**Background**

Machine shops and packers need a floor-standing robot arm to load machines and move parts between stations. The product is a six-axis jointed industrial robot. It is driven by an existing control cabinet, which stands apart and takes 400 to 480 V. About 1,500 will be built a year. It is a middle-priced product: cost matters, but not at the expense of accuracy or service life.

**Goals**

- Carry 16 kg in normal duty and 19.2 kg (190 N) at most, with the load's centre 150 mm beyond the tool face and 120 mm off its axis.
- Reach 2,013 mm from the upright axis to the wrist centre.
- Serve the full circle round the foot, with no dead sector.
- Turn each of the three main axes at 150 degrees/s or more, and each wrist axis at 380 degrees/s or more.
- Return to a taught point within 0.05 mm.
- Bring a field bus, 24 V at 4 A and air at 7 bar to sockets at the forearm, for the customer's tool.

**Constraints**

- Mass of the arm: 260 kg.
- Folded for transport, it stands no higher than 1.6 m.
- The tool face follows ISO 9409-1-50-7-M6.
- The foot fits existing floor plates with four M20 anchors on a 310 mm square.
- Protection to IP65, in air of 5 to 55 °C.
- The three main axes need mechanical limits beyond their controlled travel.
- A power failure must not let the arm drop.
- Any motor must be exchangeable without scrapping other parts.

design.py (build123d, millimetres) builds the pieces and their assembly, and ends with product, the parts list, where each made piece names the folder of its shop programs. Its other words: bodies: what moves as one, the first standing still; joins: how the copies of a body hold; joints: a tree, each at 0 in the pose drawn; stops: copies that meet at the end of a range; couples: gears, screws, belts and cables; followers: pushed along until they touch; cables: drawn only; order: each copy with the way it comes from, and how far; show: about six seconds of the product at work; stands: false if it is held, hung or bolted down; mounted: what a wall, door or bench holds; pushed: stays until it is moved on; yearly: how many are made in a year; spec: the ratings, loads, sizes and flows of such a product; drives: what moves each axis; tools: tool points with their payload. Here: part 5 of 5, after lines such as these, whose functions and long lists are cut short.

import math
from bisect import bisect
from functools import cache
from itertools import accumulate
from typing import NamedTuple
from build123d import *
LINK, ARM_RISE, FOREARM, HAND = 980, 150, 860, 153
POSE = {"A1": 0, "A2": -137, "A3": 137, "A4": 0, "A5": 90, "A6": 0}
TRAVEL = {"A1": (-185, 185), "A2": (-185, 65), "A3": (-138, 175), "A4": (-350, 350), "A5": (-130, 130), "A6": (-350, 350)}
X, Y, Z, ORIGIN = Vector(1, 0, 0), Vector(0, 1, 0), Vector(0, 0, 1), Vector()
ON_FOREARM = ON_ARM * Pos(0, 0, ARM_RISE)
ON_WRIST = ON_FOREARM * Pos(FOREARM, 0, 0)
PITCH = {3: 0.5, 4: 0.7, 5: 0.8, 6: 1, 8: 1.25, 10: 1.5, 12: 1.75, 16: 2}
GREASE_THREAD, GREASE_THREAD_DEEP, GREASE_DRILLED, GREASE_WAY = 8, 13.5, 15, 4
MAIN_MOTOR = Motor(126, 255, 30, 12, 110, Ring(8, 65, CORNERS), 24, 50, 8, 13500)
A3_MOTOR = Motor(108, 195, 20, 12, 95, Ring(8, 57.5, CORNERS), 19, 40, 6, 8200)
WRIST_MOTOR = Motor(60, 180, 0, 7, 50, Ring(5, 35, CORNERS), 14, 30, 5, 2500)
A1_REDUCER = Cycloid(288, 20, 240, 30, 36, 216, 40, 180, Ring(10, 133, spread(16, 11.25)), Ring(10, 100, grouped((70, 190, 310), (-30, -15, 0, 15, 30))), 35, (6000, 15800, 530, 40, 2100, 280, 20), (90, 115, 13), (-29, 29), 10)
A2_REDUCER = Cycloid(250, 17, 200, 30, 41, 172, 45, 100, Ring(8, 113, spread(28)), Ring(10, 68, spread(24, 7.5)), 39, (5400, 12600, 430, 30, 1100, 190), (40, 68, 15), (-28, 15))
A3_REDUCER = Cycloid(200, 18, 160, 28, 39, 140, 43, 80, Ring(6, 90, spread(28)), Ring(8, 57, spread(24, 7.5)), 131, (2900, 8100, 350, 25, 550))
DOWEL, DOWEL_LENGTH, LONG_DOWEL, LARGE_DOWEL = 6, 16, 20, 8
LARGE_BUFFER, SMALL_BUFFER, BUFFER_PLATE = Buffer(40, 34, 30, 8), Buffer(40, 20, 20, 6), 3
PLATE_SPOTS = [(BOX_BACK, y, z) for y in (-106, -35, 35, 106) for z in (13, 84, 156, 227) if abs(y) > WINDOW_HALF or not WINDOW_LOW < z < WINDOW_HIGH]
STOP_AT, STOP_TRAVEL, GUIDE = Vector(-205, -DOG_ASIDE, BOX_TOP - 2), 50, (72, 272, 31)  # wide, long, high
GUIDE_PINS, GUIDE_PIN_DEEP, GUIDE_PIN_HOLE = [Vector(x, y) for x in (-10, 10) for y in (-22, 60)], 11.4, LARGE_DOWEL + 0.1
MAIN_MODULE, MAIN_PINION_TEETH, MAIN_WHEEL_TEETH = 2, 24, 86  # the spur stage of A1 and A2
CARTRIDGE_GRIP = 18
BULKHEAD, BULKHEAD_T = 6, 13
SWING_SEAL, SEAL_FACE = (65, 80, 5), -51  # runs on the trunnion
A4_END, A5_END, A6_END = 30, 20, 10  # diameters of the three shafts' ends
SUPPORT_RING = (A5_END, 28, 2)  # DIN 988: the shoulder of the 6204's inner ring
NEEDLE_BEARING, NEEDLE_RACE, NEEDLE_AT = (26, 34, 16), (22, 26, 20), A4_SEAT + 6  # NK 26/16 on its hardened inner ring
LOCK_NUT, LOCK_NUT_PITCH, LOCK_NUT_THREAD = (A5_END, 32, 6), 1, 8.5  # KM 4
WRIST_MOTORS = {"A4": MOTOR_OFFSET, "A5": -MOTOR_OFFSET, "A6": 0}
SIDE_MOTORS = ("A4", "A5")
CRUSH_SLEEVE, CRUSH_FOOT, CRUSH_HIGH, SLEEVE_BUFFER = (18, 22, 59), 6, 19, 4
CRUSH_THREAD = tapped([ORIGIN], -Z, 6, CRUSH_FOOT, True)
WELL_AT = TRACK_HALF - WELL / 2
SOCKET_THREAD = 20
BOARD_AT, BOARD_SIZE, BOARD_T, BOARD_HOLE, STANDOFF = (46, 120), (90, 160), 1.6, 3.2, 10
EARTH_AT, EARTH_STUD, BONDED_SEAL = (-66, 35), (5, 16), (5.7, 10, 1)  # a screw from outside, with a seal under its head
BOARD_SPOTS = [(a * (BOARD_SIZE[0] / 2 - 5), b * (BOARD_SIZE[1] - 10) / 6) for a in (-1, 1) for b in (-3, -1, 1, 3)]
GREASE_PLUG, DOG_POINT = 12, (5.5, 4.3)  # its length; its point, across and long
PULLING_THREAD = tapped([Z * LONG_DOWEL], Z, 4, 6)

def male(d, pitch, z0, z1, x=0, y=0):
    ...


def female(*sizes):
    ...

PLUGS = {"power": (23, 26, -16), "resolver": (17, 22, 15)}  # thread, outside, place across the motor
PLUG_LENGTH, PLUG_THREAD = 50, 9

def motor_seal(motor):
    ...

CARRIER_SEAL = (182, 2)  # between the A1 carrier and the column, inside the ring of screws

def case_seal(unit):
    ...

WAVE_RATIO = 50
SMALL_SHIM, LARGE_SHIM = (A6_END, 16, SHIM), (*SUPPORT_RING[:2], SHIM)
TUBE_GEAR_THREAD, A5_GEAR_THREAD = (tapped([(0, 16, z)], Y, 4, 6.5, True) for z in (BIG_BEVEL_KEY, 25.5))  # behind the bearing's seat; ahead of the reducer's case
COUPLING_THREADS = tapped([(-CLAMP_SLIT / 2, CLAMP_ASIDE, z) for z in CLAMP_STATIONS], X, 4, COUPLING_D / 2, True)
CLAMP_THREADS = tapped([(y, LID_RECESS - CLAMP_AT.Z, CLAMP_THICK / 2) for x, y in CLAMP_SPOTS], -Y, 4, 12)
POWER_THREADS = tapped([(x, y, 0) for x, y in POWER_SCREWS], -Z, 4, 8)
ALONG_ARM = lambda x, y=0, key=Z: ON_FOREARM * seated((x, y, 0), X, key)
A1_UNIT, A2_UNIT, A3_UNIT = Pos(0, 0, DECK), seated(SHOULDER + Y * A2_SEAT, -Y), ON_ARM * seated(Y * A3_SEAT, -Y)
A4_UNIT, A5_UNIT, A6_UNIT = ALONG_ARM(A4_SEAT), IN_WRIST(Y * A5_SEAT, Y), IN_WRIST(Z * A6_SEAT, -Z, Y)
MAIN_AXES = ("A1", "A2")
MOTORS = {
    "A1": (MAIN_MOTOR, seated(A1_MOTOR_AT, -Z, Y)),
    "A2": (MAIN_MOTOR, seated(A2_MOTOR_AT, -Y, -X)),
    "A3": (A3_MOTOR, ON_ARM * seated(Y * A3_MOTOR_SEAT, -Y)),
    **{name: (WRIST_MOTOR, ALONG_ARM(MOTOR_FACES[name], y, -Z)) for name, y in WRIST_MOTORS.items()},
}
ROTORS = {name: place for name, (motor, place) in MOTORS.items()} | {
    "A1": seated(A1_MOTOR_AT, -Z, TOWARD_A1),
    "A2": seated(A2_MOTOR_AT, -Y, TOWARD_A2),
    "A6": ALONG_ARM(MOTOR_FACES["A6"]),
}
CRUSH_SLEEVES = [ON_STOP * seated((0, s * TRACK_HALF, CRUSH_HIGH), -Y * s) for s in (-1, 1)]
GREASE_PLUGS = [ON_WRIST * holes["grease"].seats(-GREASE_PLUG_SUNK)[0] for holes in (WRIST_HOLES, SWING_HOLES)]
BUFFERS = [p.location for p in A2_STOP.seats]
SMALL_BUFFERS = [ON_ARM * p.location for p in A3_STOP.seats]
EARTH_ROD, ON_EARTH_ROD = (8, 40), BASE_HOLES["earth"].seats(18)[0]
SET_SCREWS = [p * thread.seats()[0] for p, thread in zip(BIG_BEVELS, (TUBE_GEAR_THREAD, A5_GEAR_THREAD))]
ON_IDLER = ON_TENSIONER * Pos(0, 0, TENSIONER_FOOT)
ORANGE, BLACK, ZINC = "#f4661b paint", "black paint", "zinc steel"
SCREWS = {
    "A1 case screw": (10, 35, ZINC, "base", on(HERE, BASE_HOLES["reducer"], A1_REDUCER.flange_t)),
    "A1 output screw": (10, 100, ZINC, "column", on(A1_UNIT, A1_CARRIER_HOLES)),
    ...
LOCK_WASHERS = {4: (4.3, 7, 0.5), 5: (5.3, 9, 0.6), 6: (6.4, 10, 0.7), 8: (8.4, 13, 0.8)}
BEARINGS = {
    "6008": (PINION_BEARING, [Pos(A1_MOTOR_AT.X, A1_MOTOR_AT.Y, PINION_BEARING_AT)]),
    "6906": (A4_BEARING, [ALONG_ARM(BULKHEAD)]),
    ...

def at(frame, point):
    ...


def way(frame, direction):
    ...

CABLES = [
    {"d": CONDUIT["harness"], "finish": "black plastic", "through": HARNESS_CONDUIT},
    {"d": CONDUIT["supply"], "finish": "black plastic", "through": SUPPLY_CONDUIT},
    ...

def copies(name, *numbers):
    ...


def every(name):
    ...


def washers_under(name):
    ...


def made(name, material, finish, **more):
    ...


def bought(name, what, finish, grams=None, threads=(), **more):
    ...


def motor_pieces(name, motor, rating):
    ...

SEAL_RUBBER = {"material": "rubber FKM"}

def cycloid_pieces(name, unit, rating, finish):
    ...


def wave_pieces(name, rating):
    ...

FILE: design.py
# Every screw and nut is set with medium thread locker, which also seals the threads that go through, as in the board's standoffs.
# The flat joints of forearm, wrist, wrist motors and base lid are closed with sealant. Neither is listed
# A1 to A3 run in oil. Each has an upper plug to fill and level it, and a lower one to drain it; that of A1 is in the base.
# The mitre gears, at 7.4 m/s, run in closed rooms packed with fluid grease, each with a plug. The ball bearings are sealed, but for those that run in oil.
# Zeroing: the probe goes on the cartridges of A1 to A3 and feels their notches. At A4 to A6 a gauge is pinned into the reamed holes on both sides of the joint, and into the flange's pin hole.
IRON, LIGHT_ALLOY, GEAR_STEEL, SHAFT_STEEL, SHEET_STEEL, PLATE_ALLOY = "ductile iron", "aluminium A356", "case-hardening steel 16MnCr5", "steel C45", "steel DC01", "aluminium 6061-T6"
BRACKET_STEEL, TOUGH_STEEL = "mild steel S235", "alloy steel 42CrMo4"
PIECES = {
    **made("Base", IRON, BLACK), **made("Column", IRON, ORANGE), **made("Link arm", LIGHT_ALLOY, ORANGE),
    **made("Arm housing", LIGHT_ALLOY, ORANGE), **made("Extension", LIGHT_ALLOY, ORANGE), **made("Cone", LIGHT_ALLOY, ORANGE),
    **made("Wrist body", LIGHT_ALLOY, ORANGE), **made("Swing frame", LIGHT_ALLOY, ORANGE), **made("Belt cover", LIGHT_ALLOY, ORANGE),
    **made("Motor plate", PLATE_ALLOY, ORANGE), **made("Motor spacer", PLATE_ALLOY, ORANGE), **made("Motor slide", BRACKET_STEEL, ZINC),
    **made("Stop dog", TOUGH_STEEL, BLACK), **made("Stop slider", TOUGH_STEEL, ZINC), **made("Stop guide", SHAFT_STEEL, BLACK),
    **made("Main wheel", TOUGH_STEEL, "steel"), **made("A1 pinion", GEAR_STEEL, "steel"), **made("A2 pinion", GEAR_STEEL, "steel"), **made("A4 wheel", SHAFT_STEEL, "steel"),
    **made("A4 tube", SHAFT_STEEL, "steel"), **made("A5 tube", SHAFT_STEEL, "steel"), **made("A6 shaft", SHAFT_STEEL, "steel"), **made("Bevel shaft", SHAFT_STEEL, "steel"),
    **made("Trunnion", SHAFT_STEEL, "nickel"), **made("Cable tube", SHAFT_STEEL, "steel"), **made("Tool flange", TOUGH_STEEL, "nickel"), **made("Spacer sleeve", "stainless steel 304", "steel"),
    **made("A4 pulley", PLATE_ALLOY, "aluminium"), **made("Motor pulley", PLATE_ALLOY, "aluminium"), **made("Tube pulley", PLATE_ALLOY, "aluminium"), **made("Wrist pulley", PLATE_ALLOY, "aluminium"), **made("Pulley rim", SHEET_STEEL, ZINC),
    **made("Base lid", SHEET_STEEL, ZINC), **made("Connector plate", SHEET_STEEL, ZINC), **made("Cable guard", BRACKET_STEEL, ZINC), **made("Conduit plate", BRACKET_STEEL, ZINC), **made("Arm bracket", BRACKET_STEEL, ZINC), **made("Plug plate", BRACKET_STEEL, BLACK),
    **made("Tensioner", SHAFT_STEEL, "steel"), **made("Gasket", "foam", "black rubber"), **made("Cover gasket", "foam", "black rubber"), **made("Resolver board", "FR4", "green plastic"),
    **made("Crush sleeve", "structural steel S355", ZINC, threads=CRUSH_THREAD.threads()), **made("Bearing retainer", SHEET_STEEL, ZINC), **made("Belt hatch", BRACKET_STEEL, ORANGE), **made("Hatch gasket", "foam", "black rubber"),
    **motor_pieces("Main", MAIN_MOTOR, "400 V 3.3 kW at 3000 rpm, 12 Nm standing, 33 Nm peak, 4500 rpm at most, brake 20 Nm"), **motor_pieces("A3", A3_MOTOR, "400 V 1.7 kW at 3000 rpm, 6 Nm standing, 16 Nm peak, 4500 rpm at most, brake 9 Nm"), **motor_pieces("Wrist", WRIST_MOTOR, "400 V 0.75 kW at 5000 rpm, 1.6 Nm standing, 4.8 Nm peak, 6500 rpm at most, brake 2 Nm"),
    **cycloid_pieces("A1", A1_REDUCER, "hollow, 1200 Nm", "blackened steel"), **cycloid_pieces("A2", A2_REDUCER, "1600 Nm", ORANGE), **cycloid_pieces("A3", A3_REDUCER, "600 Nm", ORANGE),
    **wave_pieces("A4", "hollow shaft, 72 Nm"), **wave_pieces("A5", "input shaft, 87 Nm"), **wave_pieces("A6", "input shaft, 34 Nm"),
    **{f"{n} case O-ring": {"bought": "ORING {:g}x{:g}".format(*case_seal(u))} for n, u in (("A1", A1_REDUCER), ("A2", A2_REDUCER), ("A3", A3_REDUCER))},
    "A1 carrier O-ring": {"bought": "ORING {}x{}".format(*CARRIER_SEAL)},
    **{f"{n} motor O-ring": {"bought": "ORING {:g}x{:g}".format(*motor_seal(m))} for n, m in (("Main", MAIN_MOTOR), ("A3", A3_MOTOR))},
    **{f"Bearing {n} {ring}": {"bought": f"BEARING {n}" if n in ("6002", "6204") else "{} ball bearing {}, {} x {} x {}".format("open" if n == "6008" else "sealed", n, *size), "finish": "steel"} for n, (size, places) in BEARINGS.items() for ring in ("inner", "outer")},
    **bought("Tube mitre gear", "hardened and ground mitre gear, module 1.5, 26 teeth, bore 20 with keyway, counterbored 22", "steel", threads=TUBE_GEAR_THREAD.threads(), material="steel"),
    **bought("A5 mitre gear", "hardened and ground mitre gear, module 1.5, 26 teeth, bore 20 with keyway", "steel", threads=A5_GEAR_THREAD.threads(), material="steel"),
    **bought("A6 mitre gear", "hardened and ground mitre gear, module 1.5, 18 teeth, bore 10 with keyway", "steel", material="steel"),
    **{k: v for name, what, size in (("Small shim", "shim", SMALL_SHIM), ("Large shim", "shim", LARGE_SHIM), ("Support ring", "hardened support ring", SUPPORT_RING)) for k, v in bought(name, "{} DIN 988 {} x {} x {}".format(what, *size), "steel", material="steel").items()},
    **{k: v for axis, length in (("A4", 275), ("A5", 275), ("A6", 295)) for k, v in bought(f"{axis} belt", f"toothed belt HTD {length}-5M-9, grease-proof polyurethane", "black rubber", material="TPE").items()},
    **{k: v for name, grams in (("Idler", 38), ("Idler ring", 8)) for k, v in bought(name, "toothed idler HTD 22-5M on a sealed bearing, bore 15", "steel", grams).items()},
    **bought("Coupling", "metal bellows servo coupling 14 / 10 with two clamp hubs and keyways, 10 Nm", "steel", 110, COUPLING_THREADS.threads()),
    **bought("Flat key", "parallel key DIN 6885-3 5 x 3 x 10", "steel"), **bought("Small key", "parallel key DIN 6885 3 x 3 x 8", "steel"),
    **bought("Small circlip", "circlip DIN 472 32 x 1.2", "blackened steel", material="spring steel", flexible=True), **bought("Large circlip", "circlip DIN 472 47 x 1.75", "blackened steel", material="spring steel", flexible=True),
    **bought("Needle bearing", "needle roller bearing NK {0}/{2}, {0} x {1} x {2}".format(*NEEDLE_BEARING), "steel", 39), **bought("Needle race", "hardened inner ring IR {} x {} x {}".format(*NEEDLE_RACE), "steel", 23),
    **bought("Lock nut", "self-locking shaft nut KM 4, M20 x 1", "steel", 20, [female(A5_END, LOCK_NUT_PITCH, 0, LOCK_NUT[2])]),
    **bought("End washer", "washer ISO 7094 5.5 x 18 x 2", ZINC), **bought("Large end washer", "washer ISO 7094 9 x 28 x 3", ZINC),
    **bought("Power plug", "M23 motor plug, 6 poles, 28 A 630 V, keyed", "nickel", 110, [female(PLUGS["power"][0], 1, 0, PLUG_THREAD + 1)]),

    **bought("Resolver plug", "M17 signal plug, 12 poles, keyed", "nickel", 60, [female(PLUGS["resolver"][0], 1, 0, PLUG_THREAD + 1)]),
    **bought("Power socket", "motor connector, housing 24 B with gasket, 6 x 4 poles 40 A 690 V and brake poles, keyed", BLACK, 650, POWER_THREADS.threads()),
    **bought("Panel socket", "panel connector M20 with sealing ring and cap, keyed", "nickel", 70, [male(SOCKET_THREAD, 1.5, 0, -14)]),
    **bought("Air coupling", "push-in bulkhead union M20 for 8 mm hose, 10 bar, with sealing ring", "nickel", 60, [male(SOCKET_THREAD, 1.5, 0, -14)]),
    **bought("Socket nut", "lock nut M20 x 1.5", "nickel", 8, [female(SOCKET_THREAD, 1.5, 0, 4)]),
    **bought("Harness holder", "hinged conduit holder with steel sleeves, size 36", "black plastic", 70, material="PA6"), **bought("Supply holder", "hinged conduit holder with steel sleeves, size 48", "black plastic", 95, material="PA6"),
    **bought("End holder", "hinged conduit holder with steel sleeves and end collar, size 48", "black plastic", 105, material="PA6"),
    **bought("Cable clamp", "split cable clamp for strain relief, 16 ways", "black plastic", threads=CLAMP_THREADS.threads(), material="PA6"),
    **bought("Grommet", "split cable grommet, 16 ways", "black rubber", material="rubber NBR"), **bought("Tube seal", "shaft seal 65 x 80 x 8", "black rubber", **SEAL_RUBBER), **bought("Swing seal", "shaft seal {} x {} x {}".format(*SWING_SEAL), "black rubber", **SEAL_RUBBER),
    **bought("Gear washer", "washer ISO 7093 4.3 x 12 x 1", ZINC), "Set screw": {"bought": "ISO4026 M4x6"},
    **{k: v for name, what, grams in (("Zeroing", "short", 12), ("Long", "long", 24)) for k, v in bought(f"{name} cartridge", f"gauge cartridge M10 with cap and {what} pin", "blackened steel", grams, [male(10, PITCH[10], 0, 2 - CARTRIDGE_GRIP)]).items()},
    **bought("Oil plug", "magnetic oil plug M12 x 1.75 with sealing ring", ZINC, 14, [male(12, PITCH[12], 0, -10)]),
    **bought("Grease plug", "screw plug M8 with dog point and sealing coat", ORANGE, 3, [male(GREASE_THREAD, PITCH[GREASE_THREAD], 0, DOG_POINT[1] - GREASE_PLUG)]), **bought("Access plug", "screw plug M10 with collar and sealing ring", ORANGE, 9, [male(10, PITCH[10], 0, -10)]),
    **{k: v for name, size, grams in (("Buffer", LARGE_BUFFER, 55), ("Small buffer", SMALL_BUFFER, 26)) for k, v in bought(name, "polyurethane stop buffer {} x {} x {} on a steel plate".format(*size), "black rubber", grams).items()},
    **bought("Sleeve buffer", f"push-in polyurethane buffer {CRUSH_SLEEVE[1]} x {SLEEVE_BUFFER}", "black rubber", material="TPE"),
    **bought("Rating plate", "self-adhesive rating plate 42 x 16", "dark grey paint", 1.5, material="aluminium"),
    **bought("Pulling dowel", f"dowel with pulling thread ISO 8735 {DOWEL} x {LONG_DOWEL}", "steel", threads=PULLING_THREAD.threads(), material="steel"), "Large dowel": {"bought": f"ISO2338 {LARGE_DOWEL}x{DOWEL_LENGTH}"},
    **bought("Diamond dowel", f"diamond pin with pulling thread {DOWEL} x {LONG_DOWEL}", "steel", threads=PULLING_THREAD.threads(), material="steel"),
    "Standoff": {"bought": f"STANDOFF M3x{STANDOFF}"}, "Dowel": {"bought": f"ISO2338 {DOWEL}x{DOWEL_LENGTH}"}, "Nut": {"bought": "ISO4032 M6"},
    "Gasket washer": {"bought": "ISO7089 M5"}, "Slide washer": {"bought": "ISO7089 M5"}, "Link earth washer": {"bought": "ISO7089 M6"},
    "Base earth stud": {"bought": "ROD M{}x{}".format(*EARTH_ROD)}, "Base earth washer": {"bought": "ISO7089 M8"}, "Base earth nut": {"bought": "ISO4032 M8"},
    "Earth stud": {"bought": "ISO4762 M{}x{}".format(*EARTH_STUD), "finish": ZINC}, "Earth nut": {"bought": "ISO4032 M5"},
    **bought("Bonded seal", "bonded sealing washer {} x {} x {}, steel with NBR lip".format(*BONDED_SEAL), ZINC),
    **{k: v for size, sizes in LOCK_WASHERS.items() for k, v in bought(f"M{size} lock washer", "ribbed locking washer DIN 9250 {} x {} x {}".format(*sizes), ZINC, material="spring steel").items()},
    **{name: {"bought": f"ISO4762 M{size}x{length}", "finish": finish} for name, (size, length, finish, body, seats) in SCREWS.items()},
}


def motor_copies(axis):
    """What stands still in a motor, and its rotor."""
    name, k = ("Wrist", list(WRIST_MOTORS).index(axis) + 1) if axis in WRIST_MOTORS else ("Main", MAIN_AXES.index(axis) + 1) if axis in MAIN_AXES else (axis, 1)
    return [f"{name} motor {part}-{k}" for part in ("frame", "stator", "brake", "resolver")] + copies(f"{name} motor bearing", 2 * k - 1, 2 * k) + [f"{name} motor seal-{k}"] * (axis not in WRIST_MOTORS), f"{name} motor rotor-{k}"


def plugs(*axes):
    return [f"{kind} plug-{list(MOTORS).index(a) + 1}" for a in axes for kind in ("Power", "Resolver")]


def case_copies(axis):
    bearings, seals = (1,) if axis in WRIST_MOTORS else (1, 2), (1, 2) if axis == "A1" else (1,)
    return [f"{axis} reducer case-1", *copies(f"{axis} reducer bearing", *bearings), *copies(f"{axis} reducer seal", *seals)]


def carrier_copies(axis):
    return [f"{axis} reducer carrier-1", *copies(f"{axis} reducer input bearing", 1, 2) * (axis in MAIN_AXES), *[f"{axis} reducer input seal-1"] * (axis == "A1")]


def names(text):
    return [n if n[-1].isdigit() and "-" in n[-3:] else n + "-1" for n in text.split(", ")]


PANEL_WASHERS = copies("Gasket washer", *range(1, len(PLATE_SPOTS) + 1))
COVER_WASHERS, HATCH_WASHERS = (copies("Gasket washer", len(PLATE_SPOTS) + k, len(PLATE_SPOTS) + k + 1) for k in (1, 3))
BODIES = {
    "base": [],
    "column": [*names("Column, Cable tube, Grommet, A1 carrier O-ring, Main motor O-ring-1, Main motor O-ring-2, A2 case O-ring, Cable guard, Conduit plate, Harness holder, Supply holder, Stop dog, Zeroing cartridge, Dowel, Bearing 6008 outer"),
               *carrier_copies("A1"), *motor_copies("A1")[0], *motor_copies("A2")[0], *plugs("A1", "A2"), *case_copies("A2"), *copies("Oil plug", 1, 2, 3), *copies("Buffer", 1, 2), *copies("Nut", 1, 2, 3)],
    "link": [*names("Link arm, Link earth washer, Supply holder-2, Supply holder-3, Zeroing cartridge-2, Dowel-2, Dowel-3"), *carrier_copies("A2"), *carrier_copies("A3")],
    "arm": [*names("Arm housing, Motor plate, Motor slide-1, Motor slide-2, Motor spacer, Extension, Cone, A3 motor O-ring, A3 case O-ring, Arm bracket, Plug plate, Harness holder-2, End holder, Bearing 6906 outer, A4 belt, A5 belt, Long cartridge, Bearing retainer, Belt hatch, Hatch gasket, Access plug"), *copies("Dowel", 4, 5, 6, 7), *HATCH_WASHERS,
            *[c for a in ("A3", *WRIST_MOTORS) for c in motor_copies(a)[0]], *plugs("A3", *WRIST_MOTORS), *case_copies("A3"), *case_copies("A4"),
            *copies("Oil plug", 4, 5), *copies("Small buffer", 1, 2), *copies("Slide washer", 1, 2, 3, 4), *copies("Nut", *range(4, 10)), *copies("Panel socket", 4, 5), "Air coupling-2", *copies("Socket nut", 5, 6, 7)],
    "wrist": [*names("Wrist body, Rating plate, Grease plug-1, A4 reducer output, Needle bearing, Trunnion, Bearing 6204 outer, Large circlip, Bearing 6813 inner, Bearing 6002 outer-1, Bearing 6002 outer-2, Small circlip"), *case_copies("A5")],
    "swing": [*names("Swing frame, Swing seal, Grease plug-2, Belt cover, Cover gasket, Tensioner, Idler ring, A5 reducer output, Bearing 6813 outer, Bearing 6002 outer-3, Bearing 6002 outer-4, Small circlip-2, A6 belt, Pulling dowel, Diamond dowel"), *case_copies("A6"), *COVER_WASHERS],
    "slider": ["Stop slider-1"],
    "flange": names("Tool flange, A6 reducer output"),
    "A1 input": names("A1 reducer input, Main wheel-1, Tube seal"),
    "A1 rotor": names("Main motor rotor-1, A1 pinion, Large end washer-1, Bearing 6008 inner"),
    "A2 input": names("A2 reducer input, Main wheel-2"),
    "A2 rotor": names("Main motor rotor-2, A2 pinion, Large end washer-2"),
    "A3 rotor": names("A3 motor rotor, A3 reducer input"),
    "A4 rotor": names("Wrist motor rotor-1, A4 pulley, End washer-1"),
    "A4 tube": names("A4 tube, A4 wheel, A4 reducer input, Flat key-1, Flat key-2, Bearing 6906 inner, Bearing 6904 outer"),
    "A5 rotor": names("Wrist motor rotor-2, Motor pulley, End washer-2"),
    "A5 tube": [*names("A5 tube, Needle race, Tube pulley, Lock nut, Tube mitre gear, Set screw-1, Flat key-3, Flat key-4, Bearing 6904 inner, Bearing 6204 inner, Support ring, Large shim-1, Bearing F6700 outer, Bearing 6900 outer"), *copies("Bearing 6700 outer", 1, 2)],
    "A5 input": names("A5 reducer input, A5 mitre gear, Set screw-2, Large shim-2, Flat key-5"),
    "A6 shaft": [*names("A6 shaft, Wrist motor rotor-3, Coupling, A6 mitre gear-1, Small shim-1, Gear washer-1, Gear screw-1, Bearing F6700 inner, Bearing 6900 inner"), *[c for name in ("Small key", "Spacer sleeve", "Bearing 6700 inner") for c in copies(name, 1, 2)]],
    "cross shaft": names("Bevel shaft-1, A6 mitre gear-2, Small shim-2, Gear washer-2, Gear screw-2, Wrist pulley-1, Pulley rim-1, Small key-3, Small key-4, Bearing 6002 inner-1, Bearing 6002 inner-2"),
    "lower shaft": names("Bevel shaft-2, A6 mitre gear-3, Small shim-3, Gear washer-3, Gear screw-3, Wrist pulley-2, Pulley rim-2, Small key-5, Small key-6, Bearing 6002 inner-3, Bearing 6002 inner-4"),
    "roller": ["Idler-1"],
    "A6 input": names("A6 reducer input, A6 mitre gear-4, Small shim-4, Small key-7, Gear washer-4, Gear screw-4"),
}
for body, washer in zip(("A6 shaft", "cross shaft", "lower shaft", "A6 input"), washers_under("Gear screw")):
    BODIES[body].append(washer)
BODIES = {body: [*parts, *[c for name, screw in SCREWS.items() if screw[3] == body for c in every(name) + washers_under(name)]] for body, parts in BODIES.items()}


def hinge(name, on_body, moves, place, axis):
    limits = {"range": [end - POSE[name] for end in TRAVEL[name]]} if name in TRAVEL else {}
    return {"name": name, "type": "hinge", "on": on_body, "moves": moves, "at": place.position, "axis": axis, **limits}


# The controller keeps the ranges. A1, A2 and A3 meet their buffers 2, 3 and 2 degrees past theirs.
JOINTS = [
    hinge("A1", "base", "column", A1_UNIT, -Z), hinge("A2", "column", "link", A2_UNIT, Y), hinge("A3", "link", "arm", A3_UNIT, Y),
    hinge("A4", "arm", "wrist", A4_UNIT, -X), hinge("A5", "wrist", "swing", ON_WRIST, Y), hinge("A6", "swing", "flange", A6_UNIT, Z),
    *[hinge(body, carrier, body, place, axis) for body, carrier, place, axis in (
        ("A1 input", "column", A1_UNIT, Z), ("A1 rotor", "column", ROTORS["A1"], Z), ("A2 input", "column", A2_UNIT, Y), ("A2 rotor", "column", ROTORS["A2"], Y), ("A3 rotor", "arm", ROTORS["A3"], Y),
        ("A4 tube", "arm", ALONG_ARM(BULKHEAD), X), ("A4 rotor", "arm", ROTORS["A4"], X),
        ("A5 input", "wrist", A5_UNIT, Y), ("A5 tube", "wrist", BEARINGS["6204"][1][0], X), ("A5 rotor", "arm", ROTORS["A5"], X),
        ("A6 input", "swing", A6_UNIT, Z), ("roller", "swing", ON_IDLER, Y), ("lower shaft", "swing", BEARINGS["6002"][1][2], Y), ("cross shaft", "wrist", BEARINGS["6002"][1][0], Y), ("A6 shaft", "wrist", BEARINGS["6900"][1][0], X))],
    {"name": "A1 stop", "type": "slide", "on": "base", "moves": "slider", "at": STOP_AT, "axis": Y, "range": [-STOP_TRAVEL, STOP_TRAVEL]},
]
STOPS = [{"joint": "A1 stop", "at": s * STOP_TRAVEL, "between": ["Stop slider-1", f"Sleeve buffer-{k}"]} for s, k in ((-1, 1), (1, 2))]


def couple(follows, drive, ratio, between, **more):
    return {"follows": follows, "drive": drive, **({"ratio": ratio} if ratio else {}), "between": names(between), **more}


# Each wrist train is listed for its own axis. In truth A4 also winds the trains of A5 and A6 by a turn a turn, and A5 that of A6, and the controller makes up for it
COUPLES = [
    couple("A1 input", "A1", A1_REDUCER.ratio, "A1 reducer input, A1 reducer carrier", unit=True),
    couple("A1 rotor", "A1 input", -MAIN_WHEEL_TEETH / MAIN_PINION_TEETH, "A1 pinion, Main wheel-1"),
    couple("A2 input", "A2", A2_REDUCER.ratio, "A2 reducer input, A2 reducer carrier", unit=True),
    couple("A2 rotor", "A2 input", -MAIN_WHEEL_TEETH / MAIN_PINION_TEETH, "A2 pinion, Main wheel-2"),
    couple("A3 rotor", "A3", -A3_REDUCER.ratio, "A3 reducer input, A3 reducer carrier", unit=True),
    couple("A4 tube", "A4", WAVE_RATIO, "A4 reducer input, A4 reducer output", unit=True),
    couple("A4 rotor", "A4 tube", 0, "A4 pulley, A4 wheel", belt="A4 belt-1"),
    couple("A5 input", "A5", -WAVE_RATIO, "A5 reducer input, A5 reducer output", unit=True),
    couple("A5 tube", "A5 input", 1, "Tube mitre gear, A5 mitre gear"),
    couple("A5 rotor", "A5 tube", 0, "Motor pulley, Tube pulley", belt="A5 belt-1"),
    couple("A6 input", "A6", -WAVE_RATIO, "A6 reducer input, A6 reducer output", unit=True),
    couple("lower shaft", "A6 input", -1, "A6 mitre gear-3, A6 mitre gear-4"),
    couple("cross shaft", "lower shaft", 0, "Wrist pulley-1, Wrist pulley-2", belt="A6 belt-1"),
    couple("roller", "lower shaft", 0, "Idler, Wrist pulley-2", belt="A6 belt-1"),
    couple("A6 shaft", "cross shaft", -1, "A6 mitre gear-1, A6 mitre gear-2"),
]
# Ratios in all: 125, 140, 131, 82, 82 and 50, so the motors turn at 4,180, 4,080, 4,150, 5,860, 5,860 and 5,250 rpm at full speed.
# Rated and peak torque at the joint, speed, and the joint that its motor also turns with. The A6 motor turns with A5 too
RATINGS = {"A1": (1200, 2500, 200, None), "A2": (1400, 3500, 175, None), "A3": (600, 1200, 190, None), "A4": (72, 130, 430, None), "A5": (87, 160, 430, "A4"), "A6": (34, 70, 630, "A4")}
DRIVES = [{"joint": a, "by": [motor_copies(a)[0][1], motor_copies(a)[1]], "rated": rated, "peak": peak, "speed": speed, "brake": True, **({"with": other} if other else {})} for a, (rated, peak, speed, other) in RATINGS.items()]

GUIDE_DOWELS = copies("Large dowel", *range(1, len(GUIDE_PINS) + 1))
PANEL_STUDS = copies("Standoff", *range(1, len(BOARD_SPOTS) + 1))
# Nothing is pressed onto the wrist's shafts once their front ends are buried: the 6904 slides on, and the lock nut clamps it through the pulley.
JOINS = [[*names(pair), "press"] for pair in (
    "Cable tube, Column", "Grommet, Column", "Tube seal, A1 reducer input", "Swing seal, Swing frame",
    "Dowel-1, A1 reducer carrier", "Dowel-2, A2 reducer carrier", "Dowel-3, A3 reducer carrier", "Dowel-4, Arm housing", "Dowel-5, Arm housing", "Dowel-6, Arm housing", "Dowel-7, Cone",
    *[f"{dowel}, Base" for dowel in GUIDE_DOWELS], "Pulling dowel, Swing frame", "Diamond dowel, Swing frame", *[f"Sleeve buffer-{k}, Crush sleeve-{k}" for k in (1, 2)],
    *[f"{stud}, Connector plate" for stud in PANEL_STUDS], "Idler ring, Tensioner",
    "A4 wheel, A4 tube", "Tube mitre gear, A5 tube",
    "A6 mitre gear-1, A6 shaft", "A6 mitre gear-2, Bevel shaft-1", "A6 mitre gear-3, Bevel shaft-2",
    "Bearing 6008 inner, A1 pinion", "Bearing 6906 inner, A4 tube", "Bearing 6906 outer, Arm housing", "Bearing 6204 inner, A5 tube", "Bearing 6204 outer, Wrist body",
    "Bearing 6900 outer, Tube mitre gear", "Bearing 6813 outer, Swing frame", "Needle bearing, A4 reducer output", "Needle race, A5 tube",
    *[pair for k in (1, 2, 3, 4) for pair in (f"Bearing 6002 inner-{k}, Bevel shaft-{(k + 1) // 2}", f"Bearing 6002 outer-{k}, {'Trunnion' if k < 3 else 'Swing frame'}")])]
JOINS += [[*names("Rating plate, Wrist body"), "glue"], *[[*names(f"Coupling, {shaft}"), "clamp"] for shaft in ("Wrist motor rotor-3", "A6 shaft")]]


def put(parts, heading, travel):
    parts = (every(parts) if parts in SCREWS else [parts] if parts[0] == "@" else names(parts)) if isinstance(parts, str) else parts
    return {"put": parts, "from": heading, "travel": travel}


def locked(name, heading, travel):
    return [put(washers_under(name), heading, travel), put(name, heading, travel)]


def first(parts):
    return {"put": names(parts) if isinstance(parts, str) else parts}


def group(name, heading, travel, *steps):
    return [{"group": name, "steps": list(steps)}, put("@" + name, heading, travel)]


def whole_motor(axis):
    fixed, rotor = motor_copies(axis)
    return [*fixed, rotor]


def whole_reducer(axis):
    """As it is delivered: the input gear of A3 comes loose, and goes on its motor."""
    return [*case_copies(axis), *([f"{axis} reducer output-1"] if axis in WRIST_MOTORS else carrier_copies(axis)), *[f"{axis} reducer input-1"] * (axis != "A3")]


def bearing(name, k=1):
    return [f"Bearing {name} {ring}-{k}" for ring in ("inner", "outer")]


def main_drive(k, up):
    pinion = group("borne pinion", -up, 100, first("A1 pinion"), put(bearing("6008"), up, 100)) if k == 1 else [put("A2 pinion", -up, 100)]
    fitted = [put(f"Main motor O-ring-{k}", -up, 100), *pinion, put(f"Large end washer-{k}", -up, 100), *locked(f"A{k} pinion screw", -up, 100)]
    return [*group(f"A{k} drive", up, 140, first(whole_motor(f"A{k}")), *fitted), put(f"A{k} motor screw", up, 300)]


def side_drive(k, pulley):
    axis = SIDE_MOTORS[k - 1]
    return group(f"{axis} drive", -X, 60, first(whole_motor(axis)), put(f"Motor slide-{k}", X, 40), put(copies("Wrist motor screw", *range(4 * k - 3, 4 * k + 1)), -X, 200),
                 put(pulley, X, 40), put(f"End washer-{k}", X, 40), put(f"{pulley} screw", X, 40))


def buffers(name, places, *numbers):
    return [put(part, way(places[k - 1], Z), 40) for k in numbers for part in (f"{name}-{k}", washers_under(f"{name} screw")[k - 1], f"{name} screw-{k}")]


def crush_set(k):
    inward = way(CRUSH_SLEEVES[k - 1], Z)
    return [*group(f"crush set {k}", Z, 40, first(f"Crush sleeve-{k}"), put(f"Sleeve buffer-{k}", inward, 20)), put(f"Sleeve screw-{k}", -inward, 30)]


def small_bevel(k, heading):
    return [put(part, heading, 40) for part in (f"A6 mitre gear-{k}", f"Gear washer-{k}", washers_under("Gear screw")[k - 1], f"Gear screw-{k}")]


def big_bevel(k, gear, heading):
    return [put(gear, heading, 60), put(f"Set screw-{k}", way(SET_SCREWS[k - 1], Z), 20)]


def bevel_set(k):
    return group(f"bevel set {k}", -Y, 120, first(f"Bevel shaft-{k}"), put(bearing("6002", 2 * k - 1), Y, 40), put(bearing("6002", 2 * k), -Y, 40),
                 put(f"Small shim-{k + 1}", Y, 30), put(copies("Small key", 2 * k + 1, 2 * k + 2), X, 20), *small_bevel(k + 1, Y)) + [put(f"Small circlip-{k}", -Y, 40), put(f"Wrist pulley-{k}", -Y, 40)]


def held(screw, *holders, up, nuts=()):
    return [*[put(holder, up, 80) for holder in holders], put(screw, up, 80)] + ([put(copies("Nut", *nuts), -up, 20)] if nuts else [])


def pocketed(name, back):
    """Screws in pockets round the forearm: each is laid in from the side, and then driven."""
    size, length, finish, body, seats = SCREWS[name]
    outward = lambda p: Vector(0, p.Y, p.Z - ON_FOREARM.position.Z).normalized()
    return [{"put": [copy], "path": [back * (length + 0.5), outward(seat.position) * 40]} for copy, seat in zip(every(name), seats)]


WRIST_STEPS = [
    first("Wrist body"), put("Rating plate", -Y, 30),
    *group("shafts", -X, 160, first("A5 tube"), put("A6 shaft", X, 920),
           *[put(parts, out, 230) for k, out in ((1, -X), (2, X)) for parts in (bearing("6700", k), f"Spacer sleeve-{k}")], put(bearing("F6700"), -X, 40), put("Small key-1", Z, 30),
           put("Needle race", X, 160), put("Support ring", X, 70), put(bearing("6204"), X, 70), put("Large shim-1", X, 60), put("Flat key-4", Z, 30), *big_bevel(1, "Tube mitre gear", X),
           put(bearing("6900"), X, 40), put("Small shim-1", X, 30), {"put": ["Small key-2"], "path": [Z * 2.5, X * 30]}, *small_bevel(1, X)),
    put("Large circlip", -X, 850),
    *group("A5 gear", Y, 60, first(whole_reducer("A5")), put("Large shim-2", -Y, 30), {"put": ["Flat key-5"], "path": [X * 2.5, -Y * 30]}, *big_bevel(2, "A5 mitre gear", -Y)),
    put("A5 case screw", -Y, 100),
    *group("swing", -Z, 170, first("Swing frame"), put("Swing seal", -Y, 50), put(bearing("6813"), -Y, 50),
           *group("A6 gear", -Z, 50, first(whole_reducer("A6")), put("Small shim-4", Z, 30), put("Small key-7", Y, 20), *small_bevel(4, Z), put("Tool flange", -Z, 30), put("Flange screw", -Z, 30)), put("A6 case screw", -Z, 60)),
    put("Trunnion", -Y, 80), put("Trunnion screw", -Y, 60), put("Pulling dowel", Y, 40), put("Diamond dowel", Y, 40), put("A5 output screw", Y, 40),
    *bevel_set(1), *bevel_set(2), *group("tensioner", -Y, 40, first("Tensioner"), put("Idler ring, Idler", -Y, 30)), put("A6 belt", -Y, 30), put("Tensioner screw", -Y, 40),
    put(copies("Pulley rim", 1, 2), -Y, 20), *locked("Upper pulley screw", -Y, 30), *locked("Lower pulley screw", -Y, 30),
    put("Cover gasket", -Y, 20), put(COVER_WASHERS, -Y, 20), put("Belt cover", -Y, 30), put("Cover screw", -Y, 40),
    *[put(f"Grease plug-{k + 1}", way(place, Z), 20) for k, place in enumerate(GREASE_PLUGS)],
]
ORDER = [
    first("Base"), put("Oil plug-6", Y, 20), put("Base earth stud", Y, 50),
    *[step for name in ("Base earth washer", "Base earth nut") for step in (put(f"{name}-1", Y, 30), {"put": [f"{name}-2"], "path": [-Y * 40, -X * 70]})],
    put(GUIDE_DOWELS, Z, 20),
    *group("stop", Z, 60, first("Stop guide"), {"put": ["Stop slider-1"], "path": [Y * WELL_AT, Z * 40]}, *crush_set(1), *crush_set(2)), put("Guide screw", Z, 60),
    *group("A1 gear", Z, 120, first(whole_reducer("A1")), put("A1 case O-ring-2", -Z, 50), put("A1 case O-ring-1", -Z, 40), put("Tube seal", -Z, 20), put("Dowel-1", Z, 30), put("A1 carrier O-ring", Z, 30), put("Main wheel-1", Z, 30), put("A1 wheel screw", Z, 30)),
    put("A1 case screw", Z, 70),
    *group("column", Z, 140, first("Column"), put("Cable tube", -Z, 150), put("Grommet", -X, 50)),
    put("A1 output screw", -Z, 110),
    *main_drive(1, Z),
    *group("A2 gear", -Y, 180, first(whole_reducer("A2")), put("A2 case O-ring", Y, 70), put("Dowel-2", -Y, 30), put("Main wheel-2", Y, 30), put("A2 wheel screw", Y, 30)),
    put("A2 case screw", -Y, 80),
    *main_drive(2, Y), put(copies("Oil plug", 1, 2, 3), Y, 30),
    *buffers("Buffer", BUFFERS, 1, 2),
    put("Link arm", -Y, 150), put("A2 output screw", -Y, 170), put("Zeroing cartridge-2", -Y, 40), put("Link earth washer", -Y, 120), *locked("Link earth screw", -Y, 120),
    {"group": "wrist", "steps": WRIST_STEPS},
    *group("arm", Y, 60, first("Arm housing"), put(copies("Dowel", 4, 5), -X, 30), put("Dowel-6", X, 30),
           *group("A3 gear", -Y, 120, first(whole_reducer("A3")), put("A3 case O-ring", Y, 70), put("Dowel-3", -Y, 30)), put("A3 case screw", -Y, 80),
           *group("A3 drive", Y, 120, first(whole_motor("A3")), put("A3 motor O-ring", -Y, 60), put("A3 reducer input", -Y, 60), put("A3 pinion screw", -Y, 80)), put("A3 motor screw", Y, 240), put(copies("Oil plug", 4, 5), Y, 30),
           *buffers("Small buffer", SMALL_BUFFERS, 1, 2), put("Long cartridge", Y, 70),
           *group("forearm", X, 30, first("Cone"), put("Dowel-7", -X, 30), put(whole_reducer("A4"), X, 60), put("Needle bearing", X, 30), *pocketed("A4 case screw", -X), put("Extension", -X, 30), put("Cone screw", -X, 160)),
           *pocketed("Extension screw", -X),
           *group("A4 shaft", -X, 820, first("A4 tube"), put(bearing("6906"), -X, 40), put(copies("Flat key", 1, 2), Y, 30), put("Bearing retainer", -X, 40), put("A4 wheel", -X, 40)),
           put("Retainer screw", -X, 70),
           put("@wrist", X, 820), *pocketed("A4 output screw", X),
           put(bearing("6904"), -X, 60), put("A4 belt", -X, 60), {"put": ["Flat key-3"], "path": [(0, 0, 6), (-60, 0, 0)]}, put("Tube pulley", -X, 60), put("Lock nut", -X, 40), put("A5 belt", -X, 40),
           put("Coupling", -X, 40), put("Coupling screw-2", Z, 20), put("Motor plate", -X, 60), put("Motor plate screw", -X, 40),
           *side_drive(1, "A4 pulley"), *side_drive(2, "Motor pulley"), put(copies("Slide washer", 1, 2, 3, 4), -X, 20), put("Slide screw", -X, 30),
           put("Hatch gasket", Z, 30), put(HATCH_WASHERS, Z, 30), put("Belt hatch", Z, 30), put("Hatch screw", Z, 30),
           put("Motor spacer", -X, 200), put(whole_motor("A6"), -X, 160), put("A6 motor screw", -X, 250), put("Coupling screw-1", Z, 50), put("Access plug", Z, 20)),
    put("A3 output screw", -Y, 150),
    put("Stop dog", X, 30), put("Dog screw", X, 60), put("Zeroing cartridge-1", Z, 40),
    put("Conduit plate", Z, 20), *locked("Conduit plate screw", Z, 30), *held("Column holder screw", "Harness holder-1", "Supply holder-1", up=Z, nuts=(1, 2, 3)),
    *held("Link holder screw", "Supply holder-2", "Supply holder-3", up=-Y),
    *group("bracket", -Y, 260, first("Arm bracket"), *held("Arm holder screw", "Harness holder-2", "End holder", up=-Z, nuts=(4, 5, 6, 7)),
           put("Plug plate", Y, 90), put("Plug plate screw", X, 30), {"put": copies("Nut", 8, 9), "path": [-X * 6.2, -Y * 40]}, put("Panel socket-4, Panel socket-5, Air coupling-2", X, 30), put(copies("Socket nut", 5, 6, 7), -X, 30)),
    *locked("Bracket screw", -Y, 40), *locked("Under pad screw", -Z, 40),
    *[put(plugs(a), way(MOTORS[a][1], Z), 12) for a in MOTORS],
    put("Cable guard", -X, 60), *locked("Guard screw", -X, 30), put("Gasket", -X, 20), put(PANEL_WASHERS, -X, 20),
    *group("panel", -X, 40, first("Connector plate"), put(PANEL_STUDS, -X, 20), put("Bonded seal", -X, 20), put("Earth stud", -X, 30), *locked("Earth nut", X, 20), put("Power socket", -X, 30), put("Power socket screw", X, 30),
           put([*copies("Panel socket", 1, 2, 3), "Air coupling-1"], -X, 30), put(copies("Socket nut", 1, 2, 3, 4), X, 30), put("Resolver board", X, 20), put("Board screw", X, 20)),
    *locked("Panel screw", -X, 30),
    *group("lid", -Z, 80, first("Base lid"), put("Cable clamp", Z, 20), put("Clamp screw", -Z, 20)), *locked("Lid screw", -Z, 20),
]

product = {
    "name": "Six-axis industrial robot, 16 kg, 2,013 mm",
    "yearly": 1500,
    "pieces": PIECES,
    "bodies": BODIES,
    "joins": JOINS,
    "joints": JOINTS,
    "stops": STOPS,
    "followers": [{"joint": "A1 stop", "between": ["Stop slider-1", "Stop dog-1"], "pushed": True}],
    "couples": COUPLES,
    "drives": DRIVES,
    "tools": [{"on": "Tool flange-1", "at": at(ON_WRIST, -Z * HAND), "payload_kg": 16}],
    "cables": CABLES,
    "order": ORDER,
    "show": [
        {"move": {"A1": -50, "A2": 55, "A3": -45, "A5": -10}, "seconds": 1.3},
        {"move": {"A2": 90, "A3": -60, "A5": -30, "A6": 90}, "seconds": 1},
        {"move": {"A1": 0, "A2": 50, "A3": -70, "A4": 90, "A5": -130}, "seconds": 1.2},
        {"move": {"A1": 70, "A2": 90, "A3": -60, "A4": 0, "A5": -30, "A6": -270}, "seconds": 1.3},
        {"move": {"A1": 0, "A2": 0, "A3": 0, "A5": 0, "A6": 0}, "seconds": 1.4},
    ],
    "stands": False,
    "mounted": ["Base-1"],
    "spec": {"grams": 260000, "volts": 400, "ip": 65, "mates": [["Tool flange-1", "PCD 50"]],
             "loads": [{"on": "Tool flange-1", "newtons": 190, "way": -Z, "at": at(ON_WRIST, (120, 0, -HAND - 150))}]},  # 19.2 kg at most, 150 beyond the flange and 120 off its axis
}
